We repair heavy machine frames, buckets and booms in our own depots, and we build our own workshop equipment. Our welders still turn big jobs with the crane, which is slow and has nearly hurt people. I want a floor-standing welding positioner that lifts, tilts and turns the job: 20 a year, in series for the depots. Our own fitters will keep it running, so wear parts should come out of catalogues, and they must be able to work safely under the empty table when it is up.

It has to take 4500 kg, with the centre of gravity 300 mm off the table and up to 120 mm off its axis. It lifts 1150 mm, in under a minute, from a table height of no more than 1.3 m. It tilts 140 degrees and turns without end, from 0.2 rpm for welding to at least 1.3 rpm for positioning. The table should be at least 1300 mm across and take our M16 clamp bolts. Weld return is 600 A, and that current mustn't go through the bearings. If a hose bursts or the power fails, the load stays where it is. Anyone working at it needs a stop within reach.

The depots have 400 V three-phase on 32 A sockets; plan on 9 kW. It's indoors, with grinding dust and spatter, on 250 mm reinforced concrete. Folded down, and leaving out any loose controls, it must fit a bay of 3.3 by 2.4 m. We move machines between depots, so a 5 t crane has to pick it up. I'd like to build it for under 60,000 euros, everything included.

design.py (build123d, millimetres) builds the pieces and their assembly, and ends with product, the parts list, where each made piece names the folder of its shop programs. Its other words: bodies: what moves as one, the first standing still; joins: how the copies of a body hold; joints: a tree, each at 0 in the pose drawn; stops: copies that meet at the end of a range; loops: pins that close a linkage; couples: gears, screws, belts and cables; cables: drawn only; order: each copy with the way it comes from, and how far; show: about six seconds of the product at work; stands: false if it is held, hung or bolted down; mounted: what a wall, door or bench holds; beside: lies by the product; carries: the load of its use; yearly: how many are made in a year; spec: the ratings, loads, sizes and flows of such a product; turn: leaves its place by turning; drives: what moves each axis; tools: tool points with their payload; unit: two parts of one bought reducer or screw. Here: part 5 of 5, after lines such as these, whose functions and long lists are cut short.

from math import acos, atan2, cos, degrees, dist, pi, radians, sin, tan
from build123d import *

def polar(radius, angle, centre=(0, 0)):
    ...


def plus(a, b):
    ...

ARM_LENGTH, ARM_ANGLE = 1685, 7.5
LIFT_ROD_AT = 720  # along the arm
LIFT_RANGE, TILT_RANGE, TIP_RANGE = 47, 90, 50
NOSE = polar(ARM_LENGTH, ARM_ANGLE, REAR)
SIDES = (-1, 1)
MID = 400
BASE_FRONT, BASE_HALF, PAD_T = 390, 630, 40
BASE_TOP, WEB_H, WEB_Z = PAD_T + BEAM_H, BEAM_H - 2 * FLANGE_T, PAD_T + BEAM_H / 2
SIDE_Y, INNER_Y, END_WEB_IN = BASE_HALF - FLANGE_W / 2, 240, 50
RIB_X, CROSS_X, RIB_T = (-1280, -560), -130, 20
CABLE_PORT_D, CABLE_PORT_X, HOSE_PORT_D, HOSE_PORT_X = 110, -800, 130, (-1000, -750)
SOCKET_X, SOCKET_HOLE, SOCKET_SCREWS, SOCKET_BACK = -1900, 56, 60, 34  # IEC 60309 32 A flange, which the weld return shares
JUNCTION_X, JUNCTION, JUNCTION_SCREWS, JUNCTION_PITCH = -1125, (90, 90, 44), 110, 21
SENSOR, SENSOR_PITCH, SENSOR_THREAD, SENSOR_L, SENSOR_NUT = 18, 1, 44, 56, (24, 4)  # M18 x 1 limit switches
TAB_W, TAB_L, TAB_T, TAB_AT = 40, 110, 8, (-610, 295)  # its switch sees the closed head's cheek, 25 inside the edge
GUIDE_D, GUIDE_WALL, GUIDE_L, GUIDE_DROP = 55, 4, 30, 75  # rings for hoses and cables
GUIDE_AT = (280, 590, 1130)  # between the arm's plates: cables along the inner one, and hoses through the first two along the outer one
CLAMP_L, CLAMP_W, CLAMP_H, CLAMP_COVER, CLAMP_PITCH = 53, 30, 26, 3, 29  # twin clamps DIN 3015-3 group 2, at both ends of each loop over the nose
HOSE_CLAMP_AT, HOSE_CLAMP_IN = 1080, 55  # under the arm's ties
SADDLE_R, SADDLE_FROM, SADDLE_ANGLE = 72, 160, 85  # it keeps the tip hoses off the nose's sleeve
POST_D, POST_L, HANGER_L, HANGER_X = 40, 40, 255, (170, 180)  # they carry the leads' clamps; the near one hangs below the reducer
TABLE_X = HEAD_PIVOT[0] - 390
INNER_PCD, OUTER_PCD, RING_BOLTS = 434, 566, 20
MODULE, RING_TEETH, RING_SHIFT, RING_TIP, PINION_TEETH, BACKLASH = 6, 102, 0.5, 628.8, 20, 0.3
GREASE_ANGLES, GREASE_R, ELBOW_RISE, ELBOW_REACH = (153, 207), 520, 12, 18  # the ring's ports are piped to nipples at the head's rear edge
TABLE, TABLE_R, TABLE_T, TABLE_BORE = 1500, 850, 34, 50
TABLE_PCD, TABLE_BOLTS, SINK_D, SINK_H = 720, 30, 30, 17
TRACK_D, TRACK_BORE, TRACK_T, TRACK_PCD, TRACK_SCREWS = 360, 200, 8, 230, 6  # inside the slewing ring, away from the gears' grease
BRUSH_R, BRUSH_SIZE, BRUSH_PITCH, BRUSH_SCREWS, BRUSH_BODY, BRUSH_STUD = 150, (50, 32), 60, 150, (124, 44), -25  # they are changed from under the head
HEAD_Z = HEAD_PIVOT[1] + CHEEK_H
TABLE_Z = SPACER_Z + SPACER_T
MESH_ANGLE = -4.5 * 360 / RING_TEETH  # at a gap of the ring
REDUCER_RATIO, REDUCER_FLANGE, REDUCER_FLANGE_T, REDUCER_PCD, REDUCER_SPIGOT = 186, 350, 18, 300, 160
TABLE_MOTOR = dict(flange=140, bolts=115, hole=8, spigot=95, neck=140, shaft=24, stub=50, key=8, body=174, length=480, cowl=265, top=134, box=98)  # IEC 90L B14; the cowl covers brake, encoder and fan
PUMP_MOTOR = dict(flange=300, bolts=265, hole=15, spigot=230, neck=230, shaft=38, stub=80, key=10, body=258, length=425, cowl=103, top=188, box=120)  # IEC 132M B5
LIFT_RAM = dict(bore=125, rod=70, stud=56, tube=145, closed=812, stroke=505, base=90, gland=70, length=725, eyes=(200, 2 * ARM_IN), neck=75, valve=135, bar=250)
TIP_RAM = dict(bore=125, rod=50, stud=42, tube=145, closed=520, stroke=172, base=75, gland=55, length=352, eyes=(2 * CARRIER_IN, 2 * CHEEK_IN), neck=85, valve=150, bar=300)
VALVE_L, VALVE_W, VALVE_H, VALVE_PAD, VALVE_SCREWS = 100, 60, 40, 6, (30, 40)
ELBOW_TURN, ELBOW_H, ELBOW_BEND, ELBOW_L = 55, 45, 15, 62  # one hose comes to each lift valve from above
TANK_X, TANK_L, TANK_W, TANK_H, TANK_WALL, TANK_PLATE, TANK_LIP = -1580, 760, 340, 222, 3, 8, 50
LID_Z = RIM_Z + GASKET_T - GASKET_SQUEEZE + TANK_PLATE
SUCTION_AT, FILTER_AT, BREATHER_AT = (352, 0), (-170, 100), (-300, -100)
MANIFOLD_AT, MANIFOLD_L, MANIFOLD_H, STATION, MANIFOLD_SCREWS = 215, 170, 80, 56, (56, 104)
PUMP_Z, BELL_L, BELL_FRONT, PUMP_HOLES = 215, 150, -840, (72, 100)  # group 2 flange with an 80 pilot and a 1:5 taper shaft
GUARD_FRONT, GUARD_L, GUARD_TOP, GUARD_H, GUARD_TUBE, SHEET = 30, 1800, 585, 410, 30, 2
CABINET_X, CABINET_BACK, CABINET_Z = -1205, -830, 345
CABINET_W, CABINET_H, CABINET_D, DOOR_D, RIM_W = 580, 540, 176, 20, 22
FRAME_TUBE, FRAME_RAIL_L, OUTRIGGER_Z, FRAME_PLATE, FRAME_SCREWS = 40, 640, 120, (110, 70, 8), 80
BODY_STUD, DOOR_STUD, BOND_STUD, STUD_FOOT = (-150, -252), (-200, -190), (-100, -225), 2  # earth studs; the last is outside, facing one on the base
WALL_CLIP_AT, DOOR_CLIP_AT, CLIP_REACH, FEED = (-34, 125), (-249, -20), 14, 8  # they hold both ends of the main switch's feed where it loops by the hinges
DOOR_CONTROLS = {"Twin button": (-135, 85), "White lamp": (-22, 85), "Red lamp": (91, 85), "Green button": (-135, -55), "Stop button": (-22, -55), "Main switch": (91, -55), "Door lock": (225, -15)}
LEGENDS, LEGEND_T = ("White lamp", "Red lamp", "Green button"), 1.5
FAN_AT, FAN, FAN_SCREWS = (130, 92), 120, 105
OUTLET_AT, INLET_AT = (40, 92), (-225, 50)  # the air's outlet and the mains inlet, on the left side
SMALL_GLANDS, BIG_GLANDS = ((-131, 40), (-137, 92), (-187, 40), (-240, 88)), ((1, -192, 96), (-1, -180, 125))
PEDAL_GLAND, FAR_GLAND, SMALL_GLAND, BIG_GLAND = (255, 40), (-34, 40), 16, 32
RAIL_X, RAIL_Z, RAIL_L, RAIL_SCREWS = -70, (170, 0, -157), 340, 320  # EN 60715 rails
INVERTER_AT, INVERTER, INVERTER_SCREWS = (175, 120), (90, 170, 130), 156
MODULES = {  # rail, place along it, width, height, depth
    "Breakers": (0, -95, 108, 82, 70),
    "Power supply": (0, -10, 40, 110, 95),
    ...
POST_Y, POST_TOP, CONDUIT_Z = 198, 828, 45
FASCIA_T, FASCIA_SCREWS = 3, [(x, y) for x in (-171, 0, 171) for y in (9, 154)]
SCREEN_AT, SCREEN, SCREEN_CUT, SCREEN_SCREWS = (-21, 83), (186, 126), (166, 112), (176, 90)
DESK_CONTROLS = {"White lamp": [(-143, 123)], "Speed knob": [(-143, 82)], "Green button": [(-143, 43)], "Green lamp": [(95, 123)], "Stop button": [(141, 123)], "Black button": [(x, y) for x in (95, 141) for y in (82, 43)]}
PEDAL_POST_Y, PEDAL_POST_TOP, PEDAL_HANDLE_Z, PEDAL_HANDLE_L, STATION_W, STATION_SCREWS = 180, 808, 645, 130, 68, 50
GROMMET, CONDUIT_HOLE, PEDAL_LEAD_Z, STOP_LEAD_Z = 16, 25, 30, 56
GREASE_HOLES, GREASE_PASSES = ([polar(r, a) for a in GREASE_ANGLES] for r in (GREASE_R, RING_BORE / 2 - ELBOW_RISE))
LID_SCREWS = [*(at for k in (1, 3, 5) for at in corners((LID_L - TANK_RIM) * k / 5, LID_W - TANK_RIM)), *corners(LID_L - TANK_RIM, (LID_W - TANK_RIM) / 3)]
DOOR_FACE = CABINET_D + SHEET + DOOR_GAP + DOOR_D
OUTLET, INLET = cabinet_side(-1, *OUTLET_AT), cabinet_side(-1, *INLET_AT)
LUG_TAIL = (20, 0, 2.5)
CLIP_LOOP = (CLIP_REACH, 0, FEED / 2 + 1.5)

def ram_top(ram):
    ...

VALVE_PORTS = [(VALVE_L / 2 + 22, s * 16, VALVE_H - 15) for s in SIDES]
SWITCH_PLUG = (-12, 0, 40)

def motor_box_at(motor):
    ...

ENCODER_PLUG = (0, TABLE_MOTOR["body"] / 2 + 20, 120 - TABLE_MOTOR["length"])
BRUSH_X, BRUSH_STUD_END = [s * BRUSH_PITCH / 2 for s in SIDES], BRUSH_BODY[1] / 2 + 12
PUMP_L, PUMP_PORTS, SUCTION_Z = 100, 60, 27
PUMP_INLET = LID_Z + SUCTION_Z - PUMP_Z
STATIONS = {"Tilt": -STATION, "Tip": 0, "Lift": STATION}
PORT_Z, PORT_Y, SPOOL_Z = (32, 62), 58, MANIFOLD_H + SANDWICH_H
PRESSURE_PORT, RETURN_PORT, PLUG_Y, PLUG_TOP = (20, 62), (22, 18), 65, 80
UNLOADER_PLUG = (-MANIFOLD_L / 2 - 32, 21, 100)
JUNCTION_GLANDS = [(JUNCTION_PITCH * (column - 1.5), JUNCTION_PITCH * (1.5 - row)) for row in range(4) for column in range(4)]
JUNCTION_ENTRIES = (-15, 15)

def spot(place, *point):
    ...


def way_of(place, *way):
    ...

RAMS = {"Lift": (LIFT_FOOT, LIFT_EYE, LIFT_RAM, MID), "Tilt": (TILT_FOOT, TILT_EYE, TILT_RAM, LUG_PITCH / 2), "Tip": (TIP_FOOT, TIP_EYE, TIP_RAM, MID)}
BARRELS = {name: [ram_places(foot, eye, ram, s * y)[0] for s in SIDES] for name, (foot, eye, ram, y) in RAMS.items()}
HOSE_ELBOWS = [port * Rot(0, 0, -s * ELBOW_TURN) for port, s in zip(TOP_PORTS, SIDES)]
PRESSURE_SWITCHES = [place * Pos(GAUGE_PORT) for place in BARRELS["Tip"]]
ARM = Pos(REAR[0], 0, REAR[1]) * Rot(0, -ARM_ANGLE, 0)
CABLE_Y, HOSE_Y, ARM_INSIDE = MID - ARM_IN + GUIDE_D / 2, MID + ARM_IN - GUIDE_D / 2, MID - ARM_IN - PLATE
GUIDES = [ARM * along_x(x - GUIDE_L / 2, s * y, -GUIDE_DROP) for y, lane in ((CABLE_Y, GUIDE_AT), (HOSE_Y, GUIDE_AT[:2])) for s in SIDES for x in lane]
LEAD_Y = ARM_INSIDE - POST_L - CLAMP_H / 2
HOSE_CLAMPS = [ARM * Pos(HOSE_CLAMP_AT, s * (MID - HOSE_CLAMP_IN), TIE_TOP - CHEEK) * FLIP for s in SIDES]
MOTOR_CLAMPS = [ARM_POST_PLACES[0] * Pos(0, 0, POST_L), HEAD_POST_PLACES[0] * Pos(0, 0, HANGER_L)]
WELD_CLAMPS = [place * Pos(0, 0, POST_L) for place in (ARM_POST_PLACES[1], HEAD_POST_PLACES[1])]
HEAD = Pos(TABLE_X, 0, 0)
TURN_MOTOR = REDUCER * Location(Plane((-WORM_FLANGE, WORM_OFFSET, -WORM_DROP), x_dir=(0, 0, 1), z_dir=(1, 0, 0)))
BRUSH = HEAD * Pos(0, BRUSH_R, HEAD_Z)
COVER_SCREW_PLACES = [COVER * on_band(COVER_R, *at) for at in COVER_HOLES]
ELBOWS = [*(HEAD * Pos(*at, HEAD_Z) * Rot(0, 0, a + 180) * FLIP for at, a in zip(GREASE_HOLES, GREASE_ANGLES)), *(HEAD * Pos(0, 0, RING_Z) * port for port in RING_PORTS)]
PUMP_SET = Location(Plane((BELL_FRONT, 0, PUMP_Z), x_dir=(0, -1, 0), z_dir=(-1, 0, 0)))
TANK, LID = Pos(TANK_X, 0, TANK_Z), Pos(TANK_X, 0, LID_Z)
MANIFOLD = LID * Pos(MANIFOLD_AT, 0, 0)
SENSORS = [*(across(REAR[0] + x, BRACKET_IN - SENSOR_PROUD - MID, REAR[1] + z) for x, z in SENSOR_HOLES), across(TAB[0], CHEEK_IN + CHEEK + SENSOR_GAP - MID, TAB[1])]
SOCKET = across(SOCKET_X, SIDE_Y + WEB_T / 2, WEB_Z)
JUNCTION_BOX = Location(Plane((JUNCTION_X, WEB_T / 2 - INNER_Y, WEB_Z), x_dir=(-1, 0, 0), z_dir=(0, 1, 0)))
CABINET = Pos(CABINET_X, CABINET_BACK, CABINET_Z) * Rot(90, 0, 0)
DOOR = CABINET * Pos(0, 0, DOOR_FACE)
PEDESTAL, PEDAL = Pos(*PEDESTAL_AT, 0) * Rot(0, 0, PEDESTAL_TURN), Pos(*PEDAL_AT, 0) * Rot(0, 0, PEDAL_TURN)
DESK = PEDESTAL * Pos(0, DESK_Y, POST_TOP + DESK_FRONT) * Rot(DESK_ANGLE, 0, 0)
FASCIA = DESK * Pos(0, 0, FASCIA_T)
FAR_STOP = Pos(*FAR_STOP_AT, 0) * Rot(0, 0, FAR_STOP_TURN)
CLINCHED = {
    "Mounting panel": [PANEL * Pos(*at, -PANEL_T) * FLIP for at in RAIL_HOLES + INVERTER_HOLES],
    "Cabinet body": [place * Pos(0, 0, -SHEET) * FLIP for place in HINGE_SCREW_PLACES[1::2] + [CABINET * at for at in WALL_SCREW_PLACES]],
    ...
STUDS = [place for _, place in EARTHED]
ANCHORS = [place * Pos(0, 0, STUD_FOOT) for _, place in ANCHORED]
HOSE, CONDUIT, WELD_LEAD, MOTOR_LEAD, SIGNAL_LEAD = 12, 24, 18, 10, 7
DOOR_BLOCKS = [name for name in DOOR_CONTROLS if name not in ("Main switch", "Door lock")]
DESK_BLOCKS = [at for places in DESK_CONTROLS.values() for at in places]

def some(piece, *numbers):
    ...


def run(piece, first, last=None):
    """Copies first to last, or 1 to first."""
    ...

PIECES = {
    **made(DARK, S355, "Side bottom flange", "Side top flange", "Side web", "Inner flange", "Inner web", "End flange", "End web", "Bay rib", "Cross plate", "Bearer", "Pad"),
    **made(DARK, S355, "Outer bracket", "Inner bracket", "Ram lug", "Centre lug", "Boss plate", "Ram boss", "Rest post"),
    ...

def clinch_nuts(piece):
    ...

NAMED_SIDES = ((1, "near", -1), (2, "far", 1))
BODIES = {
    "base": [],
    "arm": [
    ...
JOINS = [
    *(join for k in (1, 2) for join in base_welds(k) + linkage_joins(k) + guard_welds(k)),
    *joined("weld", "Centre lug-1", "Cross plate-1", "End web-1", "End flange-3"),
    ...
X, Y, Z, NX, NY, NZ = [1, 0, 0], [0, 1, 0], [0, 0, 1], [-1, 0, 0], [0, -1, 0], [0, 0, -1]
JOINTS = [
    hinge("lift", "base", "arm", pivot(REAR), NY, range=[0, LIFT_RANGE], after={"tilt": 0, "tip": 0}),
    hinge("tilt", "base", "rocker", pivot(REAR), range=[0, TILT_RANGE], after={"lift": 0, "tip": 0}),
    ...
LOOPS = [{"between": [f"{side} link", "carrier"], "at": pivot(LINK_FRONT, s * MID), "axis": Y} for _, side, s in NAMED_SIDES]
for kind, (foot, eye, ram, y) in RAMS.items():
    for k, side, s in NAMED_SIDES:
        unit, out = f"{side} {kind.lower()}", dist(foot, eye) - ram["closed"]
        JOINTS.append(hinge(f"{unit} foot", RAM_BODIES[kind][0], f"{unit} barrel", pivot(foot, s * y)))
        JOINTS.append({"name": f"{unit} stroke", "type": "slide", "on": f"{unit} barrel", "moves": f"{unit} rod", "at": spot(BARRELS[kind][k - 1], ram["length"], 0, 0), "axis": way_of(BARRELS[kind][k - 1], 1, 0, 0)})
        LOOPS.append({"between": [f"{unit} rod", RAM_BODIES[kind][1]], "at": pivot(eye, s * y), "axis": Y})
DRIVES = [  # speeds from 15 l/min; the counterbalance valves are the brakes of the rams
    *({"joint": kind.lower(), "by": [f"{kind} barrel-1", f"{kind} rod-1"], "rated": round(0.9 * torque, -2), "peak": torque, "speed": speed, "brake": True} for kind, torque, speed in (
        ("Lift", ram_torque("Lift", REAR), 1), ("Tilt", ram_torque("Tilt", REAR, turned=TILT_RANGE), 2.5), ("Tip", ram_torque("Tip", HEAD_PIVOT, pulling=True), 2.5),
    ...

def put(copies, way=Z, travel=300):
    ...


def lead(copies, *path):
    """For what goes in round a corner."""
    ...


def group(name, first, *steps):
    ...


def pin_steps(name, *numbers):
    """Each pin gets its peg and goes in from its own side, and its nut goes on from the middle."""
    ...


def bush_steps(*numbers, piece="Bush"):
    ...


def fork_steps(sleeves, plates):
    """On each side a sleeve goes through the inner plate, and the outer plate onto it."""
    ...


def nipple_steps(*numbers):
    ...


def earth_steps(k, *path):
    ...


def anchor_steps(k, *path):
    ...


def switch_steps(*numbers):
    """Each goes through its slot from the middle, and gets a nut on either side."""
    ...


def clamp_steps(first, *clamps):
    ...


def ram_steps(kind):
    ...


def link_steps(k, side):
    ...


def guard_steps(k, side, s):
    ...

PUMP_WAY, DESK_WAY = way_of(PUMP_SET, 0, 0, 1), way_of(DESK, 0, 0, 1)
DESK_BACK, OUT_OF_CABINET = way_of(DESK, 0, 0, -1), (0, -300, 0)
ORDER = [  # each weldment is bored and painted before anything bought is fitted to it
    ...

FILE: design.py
    group(
        "tank", "Tank floor-1", put("Tank wall-1"), put("Tank wall-2"), put("Tank rim-1"), put("Drain boss-1", X, 60), put("Drain boss-2", NX, 60), put("Drain cock-1", X, 60), put("Drain plug-1", NX, 60),
        put("Tank gasket-1", Z, 20), put("@lid"), put(run("Lid screw", len(LID_SCREWS))),
    ),
    put("@tank", Z, 500), put(run("Tank screw", 4), Z, 30),
    group("pump", ["Gear pump-1", "Pump shaft-1"], put("Pump hub-1", X, 50), put("Pump nut-1", X, 30)),
    group(
        "pump set", ["Pump motor stator-1", "Pump motor rotor-1"], put("Coupling-1", PUMP_WAY, 80), put("Set screw-1", Z, 40), put("Coupling spider-1", PUMP_WAY, 30), put("Bell housing-1", PUMP_WAY, 160),
        lead(run("Bell bolt", 2), (37, 0, 0), (0, 0, 200)), lead(run("Bell bolt", 3, 4), (37, 0, 0), (0, 0, -200)), put("@pump", PUMP_WAY, 60), put(run("Pump screw", 4), PUMP_WAY, 100),
    ),
    put("@pump set", Z, 500), put(run("Bell screw", 4), Z, 40), *switch_steps(1, 3),
    group(
        "rocker", "Rocker bar-1", put("Rocker lug-2", Y, 400), put("Rocker lug-1", NY, 200), put("Rocker lug-3", Y, 200), put("Rocker cap-1"), put(run("Rocker spacer", 2)), put(run("Rocker heel", 2), NZ, 50),
        put("Rocker inner plate-1", NY, 100), put("Rocker inner plate-2", Y, 100), put("Rocker flag-1", Y, 40),
        *fork_steps(run("Pivot sleeve", 2), run("Rocker outer plate", 2)), *bush_steps(5, 6, 7, 8), *nipple_steps(1, 2),
    ),
    put("@rocker", Z, 600),
    *ram_steps("Tilt"), *pin_steps("Lug", 1, 2),
    *ram_steps("Lift"), *pin_steps("Foot", 1, 2),
    group(
        "arm", "Arm tube-1", put(some("Arm plate", 2, 4)), put(run("Arm tie", 2)), put(some("Arm plate", 1, 3)), put(run("Hose guide", len(GUIDES)), NZ), *bush_steps(1, 2, 3, 4, piece="Arm boss"), put("Arm flag-1", Y, 20),
        *bush_steps(1, 2, 3, 4), put(run("Grease nipple", 11, 14), NX, 50), put(run("Guide liner", len(GUIDES)), way_of(ARM, 1, 0, 0), 40),
        put(run("Clamp post", 2), X, 100), *clamp_steps(1, *run("Hose clamp", 2), "Motor lead clamp-1", "Weld lead clamp-1"),
    ),
    lead("@arm", (40, 0, 5), (0, 0, 600)), put(run("Shim pack", 8)), *pin_steps("Rear", 1, 2), *pin_steps("Arm", 3, 4),
    *switch_steps(2, 4),
    group(
        "carrier", "Carrier tube-1", put(some("Carrier plate", 2, 4), Z, 400), put("Switch tab-1"), *fork_steps(run("Pivot sleeve", 3, 4), some("Carrier plate", 1, 3)), put(run("Carrier doubler", 4)),
        put(run("Hose saddle", 2), NX, 60), put(run("Stop ledge", 4), Z, 50), *bush_steps(9, 10, 11, 12), *nipple_steps(3, 4), put("Limit switch-5", Y, 80), put("Switch nut-9", NY, 50), put("Switch nut-10", Y, 50),
        put(run("Stop shim", 4), Z, 20), put(run("Stop pad", 4), Z, 20), put(run("Pad screw", 8), Z, 30),
    ),
    put("@carrier", Z, 400), put(run("Shim pack", 9, 12), X), *pin_steps("Arm", 1, 2),
    *(step for k, side, _ in NAMED_SIDES for step in link_steps(k, side)), put(run("Shim pack", 17, 20)), put(run("Shim pack", 21, 24), NX, 120), *pin_steps("Rocker", 1, 2), *pin_steps("Link", 1, 2),
    *ram_steps("Tip"), *pin_steps("Carrier", 3, 4),
    group("gear motor", ["Reducer case-1", "Reducer eccentric-1", "Reducer output-1", "Reducer worm-1"], put(["Table motor stator-1", "Table motor rotor-1"], NX, 70),
          lead(some("Motor bolt", 1, 4), (26, 0, 0), (0, 0, 25), (0, 200, 0)), lead(some("Motor bolt", 2, 3), (26, 0, 0), (0, 0, -150))),
    group(
        "head", "Head plate-1", put([*run("Inner cheek", 2), *run("Outer cheek", 2)], NZ), put(run("Cheek doubler", 4), NZ), put("Head sleeve-1", NY, 200), put("Head sleeve-2", Y, 200), put("Ring seat-1"), put("Gear shroud-1"),
        put(["Lead hanger-1", "Clamp post-3"], NZ), *clamp_steps(5, "Motor lead clamp-2", "Weld lead clamp-2"),
        *bush_steps(13, 14, 15, 16), *nipple_steps(5, 6), put(run("Grease nipple", 15, 16)), put(run("Grease elbow", 2), NZ),
        *(put(nut, way_of(place, 0, 0, 1), 10) for nut, place in zip(clinch_nuts("Gear shroud"), CLINCHED["Gear shroud"])),
        put("@gear motor", NZ), put(some("Reducer bolt", 1, 3, 4), NZ), lead("Reducer bolt-2", (0, 0, -41), (0, 70, 0), (0, 0, -300)),
        put(["Slewing inner ring-1", "Slewing gear ring-1"]), put(run("Seat screw", RING_BOLTS), Z, 100), *(lead(f"Grease elbow-{k}", way_of(ELBOWS[k - 1], 0, 0, 10), (0, 0, 200)) for k in (3, 4)),
        put("Pinion-1"), put("End washer-1"), put("Pinion screw-1"), put(["Brush holder-1", *run("Earth brush", 2)], NZ), put(run("Foot screw", 2), NZ),
        put("Gear cover-1", [*polar(1, MESH_ANGLE), 0], 100), *(put(f"Wall screw-{k}", way_of(place, 0, 0, 1), 100) for k, place in enumerate(COVER_SCREW_PLACES, 9)),
    ),
    put("@head", Z, 400), put(run("Shim pack", 13, 16), X), *pin_steps("Carrier", 1, 2), *pin_steps("Head", 1, 2),
    group("spacer", "Table spacer-1", put(run("Dowel", 2), Z, 30)),
    group("table", "Table-1", put("Earth track-1", NZ, 30), put(run("Track screw", TRACK_SCREWS), NZ, 30)),
    put("@spacer"), put(run("Spacer screw", RING_BOLTS), Z, 80), put("@table"), put(run("Table screw", TABLE_BOLTS), Z, 60),
    group("cabinet frame", run("Frame post", 2), put("Frame rail-1"), put(run("Outrigger", 2), Y, 50), put(run("Frame plate", 2), Y, 50)),
    put("@cabinet frame", NY), put(run("Frame screw", 9, 12), NY, 30),
    group("panel", "Mounting panel-1", put(clinch_nuts("Mounting panel"), Y, 10), put([*run("Din rail", 3), "Inverter-1"], NY, 50), put(run("Panel screw", 8), NY, 150), put([f"{name}-1" for name in MODULES], NY, 50)),
    group(
        "cabinet", "Cabinet body-1", put(clinch_nuts("Cabinet body"), X, 10), *earth_steps(2, OUT_OF_CABINET), *earth_steps(4, (0, 50, 0)),
        *anchor_steps(1, (30, 0, 0), OUT_OF_CABINET), *anchor_steps(3, (0, 0, 30), OUT_OF_CABINET), put("Cabinet rim-1", NY, 50), put("Door seal-1", NY, 20),
        lead("Fan-1", (-60, 0, 0), OUT_OF_CABINET), put(["Fan grille-1", "Blanking plug-1"], X, 30), put(run("Fan screw", 4), X, 30), put(["Fan grille-2", "Mains inlet-1"], NX, 50), put(run("Wall screw", 8), NX, 80),
        put([*run("Small gland", 4), "Big gland-1"], X, 30), lead([*run("Small gland nut", 4), "Big gland nut-1"], (-14, 0, 0), (-60, 0, 30), OUT_OF_CABINET),
        put("Big gland-2", NX, 30), lead("Big gland nut-2", (60, 0, 0), OUT_OF_CABINET), put(run("Small gland", 5, 6), NZ, 30), lead(run("Small gland nut", 5, 6), (0, 0, 12), (-60, 0, 40), OUT_OF_CABINET),
        put(run("Panel spacer", 4), NY), put("@panel", NY), put(run("Panel bolt", 4), NY), put(run("Cabinet nut", 5, 8), Y, 30),
    ),
    put("@cabinet", NY), lead(run("Cabinet screw", 4), (0, 70, 0), (0, 0, 600)),
    lead(run("Cabinet nut", 2), (0, -120, 0), (25, 0, 0), OUT_OF_CABINET), lead(run("Cabinet nut", 3, 4), (0, -18, 0), (-30, 0, 0), OUT_OF_CABINET),
    *(step for row in NAMED_SIDES for step in guard_steps(*row)),
    group(
        "door", "Cabinet door-1", put(clinch_nuts("Cabinet door"), X, 10), *earth_steps(3, (0, 60, 0)), *anchor_steps(2, (0, 60, 0)), *anchor_steps(4, (0, 60, 0)),
        put(run("Legend holder", len(LEGENDS)), NY, 30), put([*(f"{name}-1" for name in DOOR_CONTROLS), "Stop collar-1", "Switch handle-1"], NY, 30),
        put([*run("Contact block", len(DOOR_BLOCKS)), "Isolator-1", "Lock cam-1"], Y, 30),
    ),
    lead("@door", (-12, 0, 0), OUT_OF_CABINET), put(run("Door hinge", 2), NX, 30), put(run("Panel screw", 9, 16), NX, 20),
    group(
        "fascia", "Desk fascia-1", put(["Touch panel-1", "Touch glass-1"], DESK_WAY, 50), put(run("Screen screw", 4), DESK_BACK, 40),
        put(["White lamp-2", "Speed knob-1", "Green button-2", "Green lamp-1", "Stop button-2", "Stop ring-1", *run("Black button", 4)], DESK_WAY, 30),
        put(run("Contact block", len(DOOR_BLOCKS) + 1, len(DOOR_BLOCKS) + len(DESK_BLOCKS)), DESK_BACK, 30), put("Tilt notice-1", DESK_WAY, 30),
    ),
    group("hood", "Desk hood-1", put(clinch_nuts("Desk hood"), DESK_BACK, 5)),
    group("desk", "Desk tray-1", put(clinch_nuts("Desk tray"), Z, 10), put("@hood"), put("Grommet-1", Z, 8)),
    group(
        "pedestal", "Stand foot-1", put("Pedestal post-1"), put("Pedestal handle-1", way_of(PEDESTAL, 1, 0, 0), 50), put("Desk plate-1"), put("@desk"),
        lead(run("Post screw", 3, 6), (0, 0, -30), way_of(PEDESTAL, 0, -400, 0)), put("Conduit fitting-1", way_of(PEDESTAL, -1, 0, 0), 20), put("Handle grip-1", way_of(PEDESTAL, 1, 0, 0), 130), put("@fascia", DESK_WAY, 80), put(run("Panel screw", 17, 22), DESK_WAY, 20),
    ),
    put("@pedestal"),
    group(
        "pedal post", "Stand foot-2", put("Pedal post-1"), put("Pedal handle-1", way_of(PEDAL, 0, -1, 0), 50), put("Station plate-1"),
        put("Grommet-2", Z, 20), put("Grommet-3", way_of(PEDAL, 0, 1, 0), 20), put(run("Grommet", 4, 5), way_of(PEDAL, 0, -1, 0), 20),
        put(["Station base-1", "Station lid-1", "Station button-1", "Station collar-1"]), put(run("Post screw", 2), NZ, 20),
        put(["Pedal base-1", *run("Pedal", 2), "Pedal hood-1"], Z, 150), put(run("Pedal screw", 2), NZ, 30),
    ),
    put("@pedal post"),
    group(
        "far stop", "Stand foot-3", put("Stop post-1"), put("Station plate-2"), put("Grommet-6", Z, 20), put("Grommet-7", way_of(FAR_STOP, 0, 1, 0), 20),
        put(["Station base-2", "Station lid-2", "Station button-2", "Station collar-2"]), put(run("Post screw", 7, 8), NZ, 20),
    ),
    put("@far stop"),
]


# Cables and hoses


def cable(d, *legs, radius=0, finish="black rubber"):
    """Legs are (body, corners), and between two legs it hangs free; corners are rounded to radius, or to 3.2 diameters."""
    through = []
    for body, points in legs:
        points = [Vector(*p) for p in points]
        spans = [b - a for a, b in zip(points, points[1:])]
        rooms = [span.length * (0.49 if 0 < k < len(spans) - 1 else 0.98) for k, span in enumerate(spans)]
        stations = [(points[0], spans[0])]
        for k, (at, come, go) in enumerate(zip(points[1:], spans, spans[1:])):
            rise = tan(radians(come.get_angle(go)) / 2)
            back = max(3.2 * d * rise, min(radius * rise, *rooms[k:k + 2]))
            stations += [(at - come.normalized() * back, come), (at + go.normalized() * back, go)] if back > 0.5 else [(at, go)]
        stations.append((points[-1], spans[-1]))
        through += [[body, [round(v, 1) for v in at], [round(v, 3) for v in way.normalized()]] for at, way in stations]
    return {"d": d, "finish": finish, "through": through}


def on(place, *points):
    return [spot(place, *point) for point in points]


BAY_Y, HOOK_X, HOOK_DEPTH, HOSE_BEND = (SIDE_Y + INNER_Y) / 2, 135, 136, 75
HOSE_LOOP, MOTOR_LOOP, WELD_LOOP = (1455, -177), (42, 50), (62, 200)  # the lowest place of the first on the arm, and the foremost of the others from the nose


def passing(body, x, y, z, angle):
    """A loop runs freely through this place, at this angle in side view."""
    dx, dz = polar(2, angle)
    return body, [(x - dx, y, z - dz), (x + dx, y, z + dz)]


def gripped(clamp, y, before=CLAMP_W / 2):
    """Straight through a clamp."""
    return on(clamp, (-before, y, CLAMP_H / 2), (CLAMP_W / 2, y, CLAMP_H / 2))


def along_arm(s, y, z, end, hose=False):
    """A slack hook by the rear pivot, through the guides, and on to end; y and z are from the guides' middle. Cables then pass under the inner plate, and hoses rise under the tie."""
    lane, inward = (HOSE_Y, -1) if hose else (CABLE_Y, 1)
    hook = [(HOOK_X + 70, 40 * inward, -HOOK_DEPTH - 2 * z), (HOOK_X - z, 40 * inward, -HOOK_DEPTH - 2 * z), (HOOK_X - z, 40 * inward, 0), (GUIDE_AT[0] - 35, 0, 0)]
    onward = [(LIFT_ROD_AT + 55, 0, 0), (LIFT_ROD_AT + 165 + y, 0, 116 - z)] if hose else [
        (LIFT_ROD_AT - 30, 0, 0), (LIFT_ROD_AT + 130, -8, 0), (GUIDE_AT[2] - 60, 0, 0), (GUIDE_AT[2] + 45, 0, 0), (GUIDE_AT[2] + 115, 0, -46),
    ]
    return "arm", [*on(ARM, *((x, s * (lane + y + out), z + up - GUIDE_DROP) for x, out, up in hook + onward)), *end]


def to_tip_ram(k, s, y, z, out):
    """From the clamp under the tie to the ram's fitting 1030 are laid, and the farthest pose needs 980. The loop leans on the saddle, and never bends under R 75."""
    x, _, low = spot(ARM, HOSE_LOOP[0], 0, HOSE_LOOP[1])
    return (
        along_arm(s, y, z, gripped(HOSE_CLAMPS[k - 1], -s * out, 60), hose=True),
        passing("arm", x, s * (MID - HOSE_CLAMP_IN + 10 + out), low, ARM_ANGLE),
        *(passing(body, NOSE[0] - SADDLE_R - HOSE, s * (MID - 12 + out), NOSE[1] + up, 90) for body, up in (("arm", -4), ("carrier", 4))),
    )


def to_head(s, y, z, clamps, loop, w, *end):
    """From clamp to clamp 530 of the motor's leads are laid and 690 of the weld returns; the farthest pose needs 490 and 650. Lead w is the outer one of its loop if w is -s."""
    aside = w * CLAMP_PITCH / 2
    return (
        along_arm(s, y, z, gripped(clamps[0], aside, 140)),
        passing("carrier", NOSE[0] + loop[0] - s * w * 4, s * LEAD_Y + 0.7 * aside, NOSE[1] + loop[1], 90),
        ("head", [*gripped(clamps[1], aside), *end]),
    )


def ram_hoses(k, side, s, j):
    """One of the two lines of the three rams on a side."""
    z, low, w = LID_Z + PORT_Z[j], WEB_Z - 20 + 25 * j, SIDES[j]

    def from_manifold(kind, lane):
        x = TANK_X + MANIFOLD_AT + STATIONS[kind]
        return [(x, s * PORT_Y, z), (x, s * lane, z)]

    def up_the_barrel(kind, start):
        ram = RAMS[kind][2]
        x, y, top = ram["valve"] + VALVE_PORTS[j][0], VALVE_PORTS[j][1] * s, ram_top(ram) + VALVE_PORTS[j][2]
        turn = x + 42 + 20 * j
        return f"{side} {kind.lower()} barrel", on(BARRELS[kind][k - 1], (turn, -s * 94, start), (turn, -s * 94, top), (turn, y, top), (x, y, top))

    elbow = f"{side} lift barrel", [*on(BARRELS["Lift"][k - 1], (250, -s * 94, -20), (250, -s * 94, ram_top(LIFT_RAM) + VALVE_H + ELBOW_H)), *on(HOSE_ELBOWS[k - 1], (115, 0, ELBOW_H), (ELBOW_L, 0, ELBOW_H))]
    drop = JUNCTION_X - 15 + 25 * j
    under, port = 118 - 16 * j, HOSE_PORT_X[1] - 26 + 16 * j
    tip_port = (TIP_RAM["valve"] - VALVE_PORTS[j][0], -VALVE_PORTS[j][1] * s, ram_top(TIP_RAM) + VALVE_PORTS[j][2])
    return [
        cable(
            HOSE, ("base", [*from_manifold("Lift", 112), (drop, s * 112, z), (drop, s * 112, low), (HOSE_PORT_X[0], s * 112, low), (HOSE_PORT_X[0], s * 440, low), (RIB_X[1] + 25, s * 440, low), (RIB_X[1] + 60, s * 440, low - 28)]),
            up_the_barrel("Lift", -20) if j else elbow,
        ),
        cable(HOSE, ("base", [*from_manifold("Tilt", 152), (-1060, s * 152, z), (-960, s * (186 - 18 * j), BASE_TOP + 12), (-930, s * (186 - 18 * j), BASE_TOP + 12)]), up_the_barrel("Tilt", 15)),
        cable(
            HOSE, ("base", [*from_manifold("Tip", 132), (drop + 75 - 45 * j, s * 132, z), (drop + 75 - 45 * j, s * 132, under), (-930, s * 170, under), (port - 80, s * 170, under), (port - 12, s * 170, 200), (port + 12, s * 262, 200)]),
            *to_tip_ram(k, s, 7 * w, 0, w * CLAMP_PITCH / 2),
            (f"{side} tip barrel", on(BARRELS["Tip"][k - 1], (tip_port[0] - 20, *tip_port[1:]), tip_port)), radius=HOSE_BEND,
        ),
    ]

def out_of_cabinet(k):
    """From the terminals through a small gland and the side web."""
    (height, depth), x = SMALL_GLANDS[k], CABLE_PORT_X - 18 + 12 * k
    start, lane = terminal("Terminals", -1, 104 - 20 * k), -216 - 12 * k
    inside = on(CABINET, (*start, 32), (start[0], lane, 32), (150, lane, 32), (220, height, depth), (CABINET_W / 2 + 25, height, depth))
    y, z = inside[-1][1:]
    return [*inside, (CABLE_PORT_X - 20 + 22 * k, y, z), (CABLE_PORT_X + 25 + 15 * k, -770, 150 - 28 * k), (x, -BASE_HALF - 25, 145), (x, -SIDE_Y + 30, WEB_Z + 35), (x, -500, WEB_Z + 35)]


def to_junction_box(j):
    z = WEB_Z + JUNCTION_ENTRIES[j]
    end = spot(JUNCTION_BOX, -JUNCTION[0] / 2 - 8, JUNCTION_ENTRIES[j], 26)
    return [(HOSE_PORT_X[0] + 30, -350, WEB_Z + 35 + 10 * j), (HOSE_PORT_X[0] - 22, -290, z), (HOSE_PORT_X[0] - 22, end[1], z), end]


def from_junction_box(k):
    """Straight out of socket k, as far as the first bend."""
    x, y = JUNCTION_GLANDS[k]
    return on(JUNCTION_BOX, (x, y, JUNCTION[2] + 8), (x, y, JUNCTION[2] + 32 - y / 4))


def sensor_lead(k):
    start, bend = from_junction_box(k)
    x, y, z = spot(SENSORS[k], 0, 0, SENSOR_L)
    return cable(4, ("base", [start, bend, (*bend[:2], z + 30), (x, y + 16, z + 30), (x, y + 16, z), (x, y, z)]))


def from_the_base(k, s):
    """Out of socket k, over the floor of the middle bay and through a hose port."""
    x, port, low = JUNCTION_X + 20, HOSE_PORT_X[1] - 5 * (k - 10), 76 + 5 * (k - 12)
    return "base", [*from_junction_box(k), (x, -150, low), *[(x, 150, low)] * (s > 0), (port, s * 200, low), (port, s * 200, 212), (port + 25, s * 250, 212)]


def pressure_lead(k, side, s):
    """It is tied to the tip ram's outer hose."""
    top = ram_top(TIP_RAM) + VALVE_H
    way = on(BARRELS["Tip"][k - 1], (45, -s * 25, top - 8), (95, -s * 8, top + 14), (240, 0, top + 14))
    return cable(4, from_the_base(12 + k, s), *to_tip_ram(k, s, 0, 11, CLAMP_L / 2 + 3), (f"{side} tip barrel", [*way, spot(PRESSURE_SWITCHES[k - 1], *SWITCH_PLUG)]), radius=HOSE_BEND)


def solenoid_lead(k, plug):
    start, bend = from_junction_box(4 + k)
    x, y, z = spot(MANIFOLD, *plug)
    over = z + 16 + 3 * k
    return cable(4, ("base", [start, bend, (*bend[:2], over), (x, bend[1], over), (x, y, over), (x, y, z)]))


def terminal(name, end, along=0):
    """A place on the top (1) or bottom (-1) of what stands on the panel."""
    if name == "Inverter":
        return INVERTER_AT[0] + along, INVERTER_AT[1] + end * (INVERTER[1] / 2 - 15)
    rail, x, _, height, _ = MODULES[name]
    return RAIL_X + x + along, RAIL_Z[rail] + end * height / 2


def loom(a, b, depth, lane, column=None, second=None, finish="blue plastic"):
    """On the panel from a to b, along a lane; or along a lane, a column and a second lane."""
    way = [a, (a[0], lane), *([(column, lane), (column, second), (b[0], second)] if second else [(b[0], lane)]), b]
    return cable(4, ("base", on(CABINET, *((*at, depth) for at in way))), finish=finish)


def door_loom(d, a, depth, lane, control, back, aside, finish):
    """From the panel, by the hinges, to the back of a control on the door."""
    x, y = plus(DOOR_CONTROLS[control], aside)
    edge, near = 22 - CABINET_W / 2, DOOR_FACE - SHEET - back
    return cable(d, ("base", on(CABINET, (*a, depth), (a[0], lane, depth), (edge, lane, depth), (edge, y, near - 20), (x, y, near - 20), (x, y, near))), finish=finish)


def fan_lead(s, finish):
    start, depth = terminal("Power supply", 1, 8 * s), FAN_AT[1] + 4 * s
    return cable(2.5, ("base", on(CABINET, (*start, 40), (start[0], 247 - 3 * s, 40), (275, 247 - 3 * s, depth), (275, FAN_AT[0] + FAN / 2, depth))), finish=finish)


def at_eye(place):
    return on(place * Pos(LUG_TAIL), (22, 0, 0), (0, 0, 0))


def at_lug(k):
    return at_eye(STUDS[k - 1] * Pos(0, 0, STUD_FOOT))


def door_feed():
    """It stays live with the main switch off. Between its clips 270 hang in a loop, and the open door needs 120."""
    (x, z), lane, (to_x, to_z) = terminal("Mains terminals", 1), LOWER_LANE, plus(DOOR_CONTROLS["Main switch"], (-12, -15))
    wall, door, back = SHEET + STUD_FOOT + CLIP_LOOP[2] - CABINET_W / 2, DOOR_FACE - SHEET - STUD_FOOT - CLIP_LOOP[2], DOOR_FACE - SHEET - 66
    clip, across_door = WALL_CLIP_AT[0] + CLIP_REACH, DOOR_CLIP_AT[0] + CLIP_REACH
    return cable(FEED, ("base", on(
        CABINET, (x, z, 26), (x, lane, 26), (wall, lane, 26), (wall, clip, 70), (wall, clip, 160), (wall, -125, 160), (across_door, -125, door), (across_door, 15, door),
        (to_x - 50, 15, door), (to_x, 15, back - 30), (to_x, to_z, back - 30), (to_x, to_z, back),
    )), finish=POWER)


def door_stay():
    """With the door shut it lies on the cabinet's floor."""
    floor = SHEET + 1 - CABINET_H / 2
    slack = on(CABINET, (-150, floor, 135), (-72, floor, 135), (-72, floor, 165), (-172, -230, 170))
    return cable(2, ("base", [*at_eye(ANCHORS[2])[::-1], *slack, *at_eye(ANCHORS[3])]), finish="grey plastic")


def earth_wire(k, *way):
    """To the lug on stud k."""
    return cable(4.5, ("base", [*way, *at_lug(k)]), finish="#b5c520 plastic")


def weld_lead(w):
    """One of the two, from the socket to its brush."""
    z, (x, y, top) = WEB_Z + 10 * w, spot(BRUSH, -BRUSH_PITCH / 2 * w, BRUSH_STUD_END, BRUSH_STUD)
    behind = spot(WELD_CLAMPS[1], 60 + 30 * w, w * CLAMP_PITCH / 2, CLAMP_H / 2)
    return cable(
        WELD_LEAD, ("base", [spot(SOCKET, 0, -10 * w, -SOCKET_BACK), (SOCKET_X, BAY_Y + 35, z), (RIB_X[0] + 40, BAY_Y + 35, z), (-1150, 535, z), (-640, 535, z + 60), (-640, 400, z + 70), (-720, 370, z + 70)]),
        *to_head(1, 0, 9.5 * w, WELD_CLAMPS, WELD_LOOP, w, behind, (x + 55, behind[1] + 4, top), (x, y, top)),
    )


def jumper(place, a, b, back):
    """From the back of one control to the back of the next."""
    return cable(2.5, ("base", on(place, (*a, -back[0]), (*a, -max(back) - 9), (*b, -max(back) - 9), (*b, -back[1]))), finish="blue plastic")


UPPER_LANE, LOWER_LANE, POWER = 88, -92, "black plastic"
TERMINALS_END = RAIL_X + MODULES["Terminals"][1] + MODULES["Terminals"][2] / 2
DOOR_LINKS = [[DOOR_CONTROLS[name] for name in pair] for pair in (("Stop button", "Green button"), ("Twin button", "White lamp"), ("White lamp", "Red lamp"))]
DESK_STOP = DESK_CONTROLS["Stop button"][0]
DESK_CHAINS = [sorted((at for at in DESK_BLOCKS if s * at[0] > 0 and at != DESK_STOP), key=lambda at: (-at[1], at[0])) for s in SIDES]
FLOOR_CONDUIT = [(-1602, -955, 165), (-1602, -1130, 30), (-1354, -1196, 12), (-904, -1270, 12), (-345, -1367, 12), (68, -1430, 12), (290, -1415, 12), (462, -1385, 14)]
FLOOR_LEAD = [(-950, -870, 8), (-840, -905, 5), (-637, -1014, 5), (-378, -1137, 5), (-145, -1198, 5), (12, -1194, 5), (202, -1165, 5), (325, -1210, 5), (358, -1321, 8)]
FAR_LEAD = [(CABINET_X + FAR_GLAND[0], CABINET_BACK - FAR_GLAND[1], 8), (-500, -700, 5), (-500, 700, 5), (500, 1060, 5), (630, 1240, 6)]  # under the base, between its pads
TURN_BOX, PUMP_BOX = spot(TURN_MOTOR, 0, TABLE_MOTOR["top"], motor_box_at(TABLE_MOTOR)), spot(PUMP_SET, PUMP_MOTOR["box"] / 2, 158, motor_box_at(PUMP_MOTOR))
ENCODER = spot(TURN_MOTOR, *ENCODER_PLUG)
MOTOR_RISE, ENCODER_RISE = (spot(MOTOR_CLAMPS[1], HANGER_X[0] - TURN_BOX[0] - 30, w * CLAMP_PITCH / 2, CLAMP_H / 2) for w in (1, -1))

# - 400 V, 3 phases, N and PE, fused at 32 A on site: mains inlet in the cabinet's wall, 5 x 6 mm2, mains terminals, a clipped loop to the door's main switch, breakers.
#   PE goes to a stud each on cabinet and door, by a bond from cabinet to base, through the rail to the panel, and in their leads to both motors.
#   Pump motor 7.5 kW, 15 A: contactor with motor breaker, 4 x 2.5 mm2 in conduit.
#   Table motor 1.5 kW, 3.5 A (5.3 A peak): inverter 4.1 A (6.2 A peak), 4 x 1 + 4 x 0.5 mm2 screened, through gland 2 and along the near arm.
#   Its forced fan, 230 V, 0.15 A: the power supply's breaker, and two cores of that lead.
#   Its encoder and thermistor: inverter, 5 screened pairs through gland 1 and along the near arm. The inverter holds the speed and counts the table's angle for the controller.
#   The controller lets the table turn only while no ram moves, so that the two motors never draw their full load together.
# - 24 V, 5 A from the power supply, 4.3 A at most: controller, safety relay, contactor coil, fan (0.2 A), touch panel (0.3 A), lamps.
#   Six solenoids, 1.25 A, one at a time, each with the unloading valve, 0.75 A: valve relays, 8 x 0.75 mm2 through gland 3 to the junction box.
#   The table motor's brake, 1 A: the eighth valve relay, and two cores of the motor's lead.
#   Five limit switches, each on only while it sees its flag, and two pressure switches: 16 x 0.25 mm2 through gland 4 to the junction box. The controller reads all seven.
#   Desk (touch panel, hold-to-run buttons): controller, by 20 cores in the floor conduit. Pedals: controller inputs, by the floor lead of 8 cores.
#   Speed knob: three of the conduit's cores, screened, to the controller's 10 V reference and first analogue input; its analogue output sets the inverter's speed.
#   Terminals: pump 4, table motor 8, encoder 10, valves 8, switches 16, desk 20, pedal post 8 and far stop 4 take 78 of their 96 ways.
# - Stop circuit: the four stop buttons (door, desk, pedal post, far post) lie in series on both channels of the safety relay, which drops the contactor,
#   the inverter's torque and the valve relays' supply. The spools centre, counterbalance valves and brake hold the load, and the green button on the door resets it.
# - Interlock: both channels of "arm up" and "head closed" go to the safety relay. It feeds the solenoid that tips the head only while the first is on,
#   and the one that lowers the arm only while the second is; a loose switch or a cut lead bars the move.
# - Level: once "rocker level" or "head closed" is on, the controller keeps that solenoid on for two seconds more, and the section relief clamps the link on its stops.
#   It clamps the closed head again before each tilt: 43 kN m, against the 35 of the rated load upright, so the head stays on its pads.
# - Overload: the lift's relief, 1.2 times the rated load's pressure, stalls the arm at 5.7 t. A load that is too heavy or stands too far out raises the pressure in the tip rams as it is tilted:
#   at 230 bar (6.4 t, or the rated load 610 off the face) their switches, one on each channel of the safety relay, bar tilting and tipping forward and light the red lamp. The way back stays free.
# - Oil, 15 l/min, 220 bar at most: strainer, pump, manifold, solenoid valves, section reliefs, two hoses to each ram's holding valve, return filter. With no ram moving it returns through the unloading valve.
CABLES = [
    cable(12, ("base", [spot(CABINET * INLET, 0, 0, -SOCKET_BACK), *on(CABINET, (terminal("Mains terminals", -1)[0], *INLET_AT), (*terminal("Mains terminals", -1), 44))]), finish=POWER),
    cable(CONDUIT, ("base", [
        *on(CABINET, (TERMINALS_END, RAIL_Z[2], 36), (135, RAIL_Z[2], 36), (235, *BIG_GLANDS[0][1:]), (CABINET_W / 2 + 40, *BIG_GLANDS[0][1:])),
        (CABLE_PORT_X + 10, CABINET_BACK - BIG_GLANDS[0][2], 145), (CABLE_PORT_X, -BASE_HALF, 135), (CABLE_PORT_X, -500, 135), (HOSE_PORT_X[1] + 30, -330, WEB_Z + 15), (HOSE_PORT_X[1] + 30, -152, WEB_Z + 15), (PUMP_BOX[0], -152, PUMP_BOX[2]), PUMP_BOX,
    ])),
    cable(
        MOTOR_LEAD, ("base", [*out_of_cabinet(1), (HOSE_PORT_X[1], -430, WEB_Z + 55)]),
        *to_head(-1, 0, -9, MOTOR_CLAMPS, MOTOR_LOOP, 1, MOTOR_RISE, (TURN_BOX[0], MOTOR_RISE[1], TURN_BOX[2]), TURN_BOX), radius=80,
    ),
    cable(
        SIGNAL_LEAD, ("base", [*out_of_cabinet(0), (HOSE_PORT_X[1] - 15, -430, WEB_Z + 70)]),
        *to_head(-1, -5, 5, MOTOR_CLAMPS, MOTOR_LOOP, -1, ENCODER_RISE, (TURN_BOX[0], -205, ENCODER[2] + 25), (ENCODER[0], -160, ENCODER[2]), ENCODER), radius=80,
    ),
    *(cable(8, ("base", out_of_cabinet(2 + j) + to_junction_box(j)), radius=80) for j in (0, 1)),
    *(sensor_lead(k) for k in range(4)),
    cable(
        4, from_the_base(12, -1), along_arm(-1, 11, -6, gripped(MOTOR_CLAMPS[0], CLAMP_L / 2 + 3, 140)), passing("carrier", NOSE[0], -228, NOSE[1], 80),
        ("carrier", [*((NOSE[0] + x, -260, NOSE[1] + z) for x, z in ((-100, 105), (-200, 190), (TAB_AT[0] + 120, 190))), *on(SENSORS[4], (40, 30, SENSOR_L + 18), (0, 0, SENSOR_L + 18), (0, 0, SENSOR_L))]),
    ),
    *(pressure_lead(*row) for row in NAMED_SIDES),
    *(solenoid_lead(k, plug) for k, plug in enumerate([*((x, s * PLUG_Y, SPOOL_Z + PLUG_TOP) for s in SIDES for x in STATIONS.values()), UNLOADER_PLUG])),
    *(weld_lead(w) for w in SIDES),
    *(cable(6, ("head", [spot(ELBOWS[k], ELBOW_REACH, 0, ELBOW_RISE), spot(HEAD, *GREASE_PASSES[k], HEAD_Z - ELBOW_RISE), spot(ELBOWS[k + 2], ELBOW_REACH, 0, ELBOW_RISE)]), finish="black plastic") for k in (0, 1)),
    cable(CONDUIT, ("base", [
        *on(CABINET, (-120, RAIL_Z[2], 80), (-190, *BIG_GLANDS[1][1:]), (-CABINET_W / 2 - 15, *BIG_GLANDS[1][1:])), *FLOOR_CONDUIT, *on(PEDESTAL, (-110, POST_Y, CONDUIT_Z), (-FRAME_TUBE / 2 - 4, POST_Y, CONDUIT_Z)),
    ]), radius=900),
    cable(8, ("base", [*on(PEDESTAL, (-FRAME_TUBE / 2 - 8, POST_Y, CONDUIT_Z), (0, POST_Y, CONDUIT_Z), (0, POST_Y, POST_TOP + 28)), *on(FASCIA, (*SCREEN_AT, -30))])),
    cable(9, ("base", [
        *on(CABINET, (TERMINALS_END, RAIL_Z[2] - 18, PEDAL_GLAND[1]), (PEDAL_GLAND[0], RAIL_Z[2] - 18, PEDAL_GLAND[1]), (PEDAL_GLAND[0], -CABINET_H / 2 - 20, PEDAL_GLAND[1])),
        *FLOOR_LEAD, *on(PEDAL, *((0, y, PEDAL_LEAD_Z) for y in (290, 215, 142))),
    ]), radius=900),
    cable(5, ("base", on(PEDAL, (0, 142, STOP_LEAD_Z), (0, PEDAL_POST_Y + 2, STOP_LEAD_Z), (0, PEDAL_POST_Y + 2, PEDAL_POST_TOP + SHEET + 28)))),
    cable(6, ("base", [
        *on(CABINET, (FAR_GLAND[0], terminal("Terminals", -1)[1], FAR_GLAND[1]), (FAR_GLAND[0], -CABINET_H / 2 - 20, FAR_GLAND[1])), *FAR_LEAD,
        *on(FAR_STOP, *((0, y, PEDAL_LEAD_Z) for y in (290, 215, PEDAL_POST_Y - 1)), (0, PEDAL_POST_Y - 1, PEDAL_POST_TOP + SHEET + 28)),
    ]), radius=900),
    door_feed(),
    door_stay(),
    door_loom(5, terminal("Breakers", 1, -30), 40, 235, "Main switch", 66, (12, 15), POWER),
    door_loom(4, terminal("Safety relay", -1), 62, LOWER_LANE + 10, "Stop button", 38, (6, 0), "blue plastic"),
    door_loom(4, terminal("Controller", 1, -40), 50, 242, "Twin button", 38, (-6, 0), "blue plastic"),
    earth_wire(1, *at_lug(4)[::-1]),
    earth_wire(2, *on(CABINET, (*terminal("Terminals", -1, -41), 26), (RAIL_X - 15, BODY_STUD[1], 26))),
    earth_wire(3, *on(CABINET, (*terminal("Mains terminals", -1, -16), 26), (RAIL_X - 145, -245, 26), (-245, -245, 90), (-245, -245, 150), (-255, DOOR_STUD[1], 170))),
    loom(terminal("Safety relay", -1), terminal("Terminals", 1, -46), 26, LOWER_LANE - 12),
    loom(terminal("Power supply", -1, 6), terminal("Terminals", 1, -21), 46, UPPER_LANE - 16, -95, LOWER_LANE - 12),
    loom(terminal("Controller", -1, -30), terminal("Contactor", 1, 0), 56, UPPER_LANE + 14),
    loom(terminal("Breakers", -1, 20), terminal("Contactor", 1, -10), 30, UPPER_LANE, finish=POWER),
    loom(terminal("Breakers", -1, 45), terminal("Power supply", -1), 24, UPPER_LANE + 10, finish=POWER),
    loom(terminal("Breakers", -1, -20), terminal("Inverter", -1, -30), 60, UPPER_LANE, 90, 25, POWER),
    loom(terminal("Contactor", -1, -15), terminal("Terminals", 1, -96), 34, LOWER_LANE, finish=POWER),
    loom(terminal("Inverter", -1, 30), terminal("Terminals", 1, 104), 42, LOWER_LANE, finish=POWER),
    loom(terminal("Power supply", -1, 12), terminal("Controller", -1, -50), 32, UPPER_LANE + 10),
    loom(terminal("Power supply", -1, -12), terminal("Safety relay", 1, 5), 40, UPPER_LANE),
    loom(terminal("Safety relay", 1, -5), terminal("Contactor", 1, 15), 48, UPPER_LANE - 8),
    loom(terminal("Safety relay", -1, 6), terminal("Valve relays", -1, -40), 48, LOWER_LANE + 18),
    loom(terminal("Safety relay", -1, -6), terminal("Inverter", -1, -10), 70, LOWER_LANE + 18),
    loom(terminal("Controller", -1, 10), terminal("Valve relays", 1), 32, UPPER_LANE - 10),
    loom(terminal("Controller", -1, 40), terminal("Inverter", -1, 10), 52, UPPER_LANE + 8, 105, 12),
    loom(terminal("Controller", -1, 55), terminal("Terminals", 1, 74), 24, LOWER_LANE),
    loom(terminal("Valve relays", -1, 20), terminal("Terminals", 1, 4), 32, LOWER_LANE),
    *(fan_lead(s, finish) for s, finish in zip(SIDES, ("blue plastic", "red plastic"))),
    *(jumper(DOOR, plus(a, (0, 7)), plus(b, (0, -7)), (SHEET + 38,) * 2) for a, b in DOOR_LINKS),
    cable(2.5, ("base", [spot(PEDESTAL, 0, POST_Y, POST_TOP + 10), spot(PEDESTAL, 0, POST_Y, POST_TOP + 30), *on(DESK, (*DESK_STOP, -60), (*DESK_STOP, -38))]), finish="blue plastic"),
    *(jumper(DESK, plus(SCREEN_AT, (70 * s, 40)), plus(chain[0], (-7, 0)), (30 - FASCIA_T, 38)) for s, chain in zip(SIDES, DESK_CHAINS)),
    *(jumper(DESK, plus(a, (0, -5)), plus(b, (0, 5)), (38, 38)) for chain in DESK_CHAINS for a, b in zip(chain, chain[1:])),
    cable(25, ("base", [spot(LID, SUCTION_AT[0] + 30, 0, SUCTION_Z), spot(PUMP_SET, 0, PUMP_INLET, BELL_L + PUMP_PORTS + 30)])),
    cable(16, ("base", [
        *on(PUMP_SET, (-51, 0, BELL_L + PUMP_PORTS), (-110, 0, BELL_L + PUMP_PORTS), (-90, 180, BELL_L + PUMP_PORTS)), *on(MANIFOLD, (175, *PRESSURE_PORT), (MANIFOLD_L / 2 + 18, *PRESSURE_PORT)),
    ])),
    cable(18, ("base", [*on(MANIFOLD, (-MANIFOLD_L / 2 - 18, *RETURN_PORT), (-130, *RETURN_PORT)), *on(LID, (FILTER_AT[0] + 170, FILTER_AT[1], 16), (FILTER_AT[0] + 60, FILTER_AT[1], 16))])),
    *(hose for row in NAMED_SIDES for j in (0, 1) for hose in ram_hoses(*row, j)),
]

product = {
    "name": "Hydraulic welding positioner, 4500 kg",
    "yearly": 20,
    "pieces": PIECES,
    "bodies": BODIES,
    "joins": JOINS,
    "joints": JOINTS,
    "loops": LOOPS,
    "stops": [{"joint": "tilt", "at": 0, "between": ["Rocker heel-1", "Rest screw-1"]}, {"joint": "tip", "at": 0, "between": ["Outer cheek-1", "Stop pad-1"]}],
    "couples": [
        {"follows": "pinion", "drive": "turn", "ratio": -RING_TEETH / PINION_TEETH, "between": ["Pinion-1", "Slewing gear ring-1"]},
        {"follows": "rotor", "drive": "pinion", "ratio": REDUCER_RATIO, "between": ["Reducer worm-1", "Reducer output-1"], "unit": True},
    ],
    "drives": DRIVES,
    "tools": [{"on": "Table-1", "at": [TABLE_X, 0, TABLE_Z + TABLE_T], "payload_kg": 4500}],
    "carries": [{"on": ["Table-1"], "newtons": 44100}],
    "cables": CABLES,
    "order": ORDER,
    "show": [
        {"move": {"lift": LIFT_RANGE, "tilt": 0, "tip": 0, "pump": 720}, "seconds": 1.5},
        {"move": {"lift": LIFT_RANGE, "tilt": TILT_RANGE, "tip": 0, "turn": 0, "pump": 1440}, "seconds": 1.2},
        {"move": {"lift": LIFT_RANGE, "tilt": TILT_RANGE, "tip": 0, "turn": 360, "pump": 2160}, "seconds": 1.2},
        {"move": {"lift": LIFT_RANGE, "tilt": TILT_RANGE, "tip": TIP_RANGE, "turn": 360, "pump": 2640}, "seconds": 0.8},
        {"move": {"lift": LIFT_RANGE, "tilt": 45, "tip": 0, "turn": 360, "pump": 3240}, "seconds": 0.9},
        {"move": {"lift": 0, "tilt": 0, "tip": 0, "turn": 360, "pump": 3960}, "seconds": 0.8},
    ],
    "stands": False,  # the tilted load hangs ahead of the base, and pulls 4 kN on each rear floor stud
    "mounted": [*run("Pad", 10), "Stand foot-3"],  # it stands on the pads; the studs, which belong to the floor, hold it by the side flanges, and two floor anchors hold the far stop's foot
    "beside": run("Stand foot", 2),
    "spec": {
        "grams": 3740000, "volts": 400, "watts": 9000,
        "loads": [{"in": "Tank lid-1", "bar": 0.05}, {"in": "Cabinet door-1", "bar": 0.001}],  # the tank is open to the air through its breather; the cabinet has only its fan's pressure
    },
}
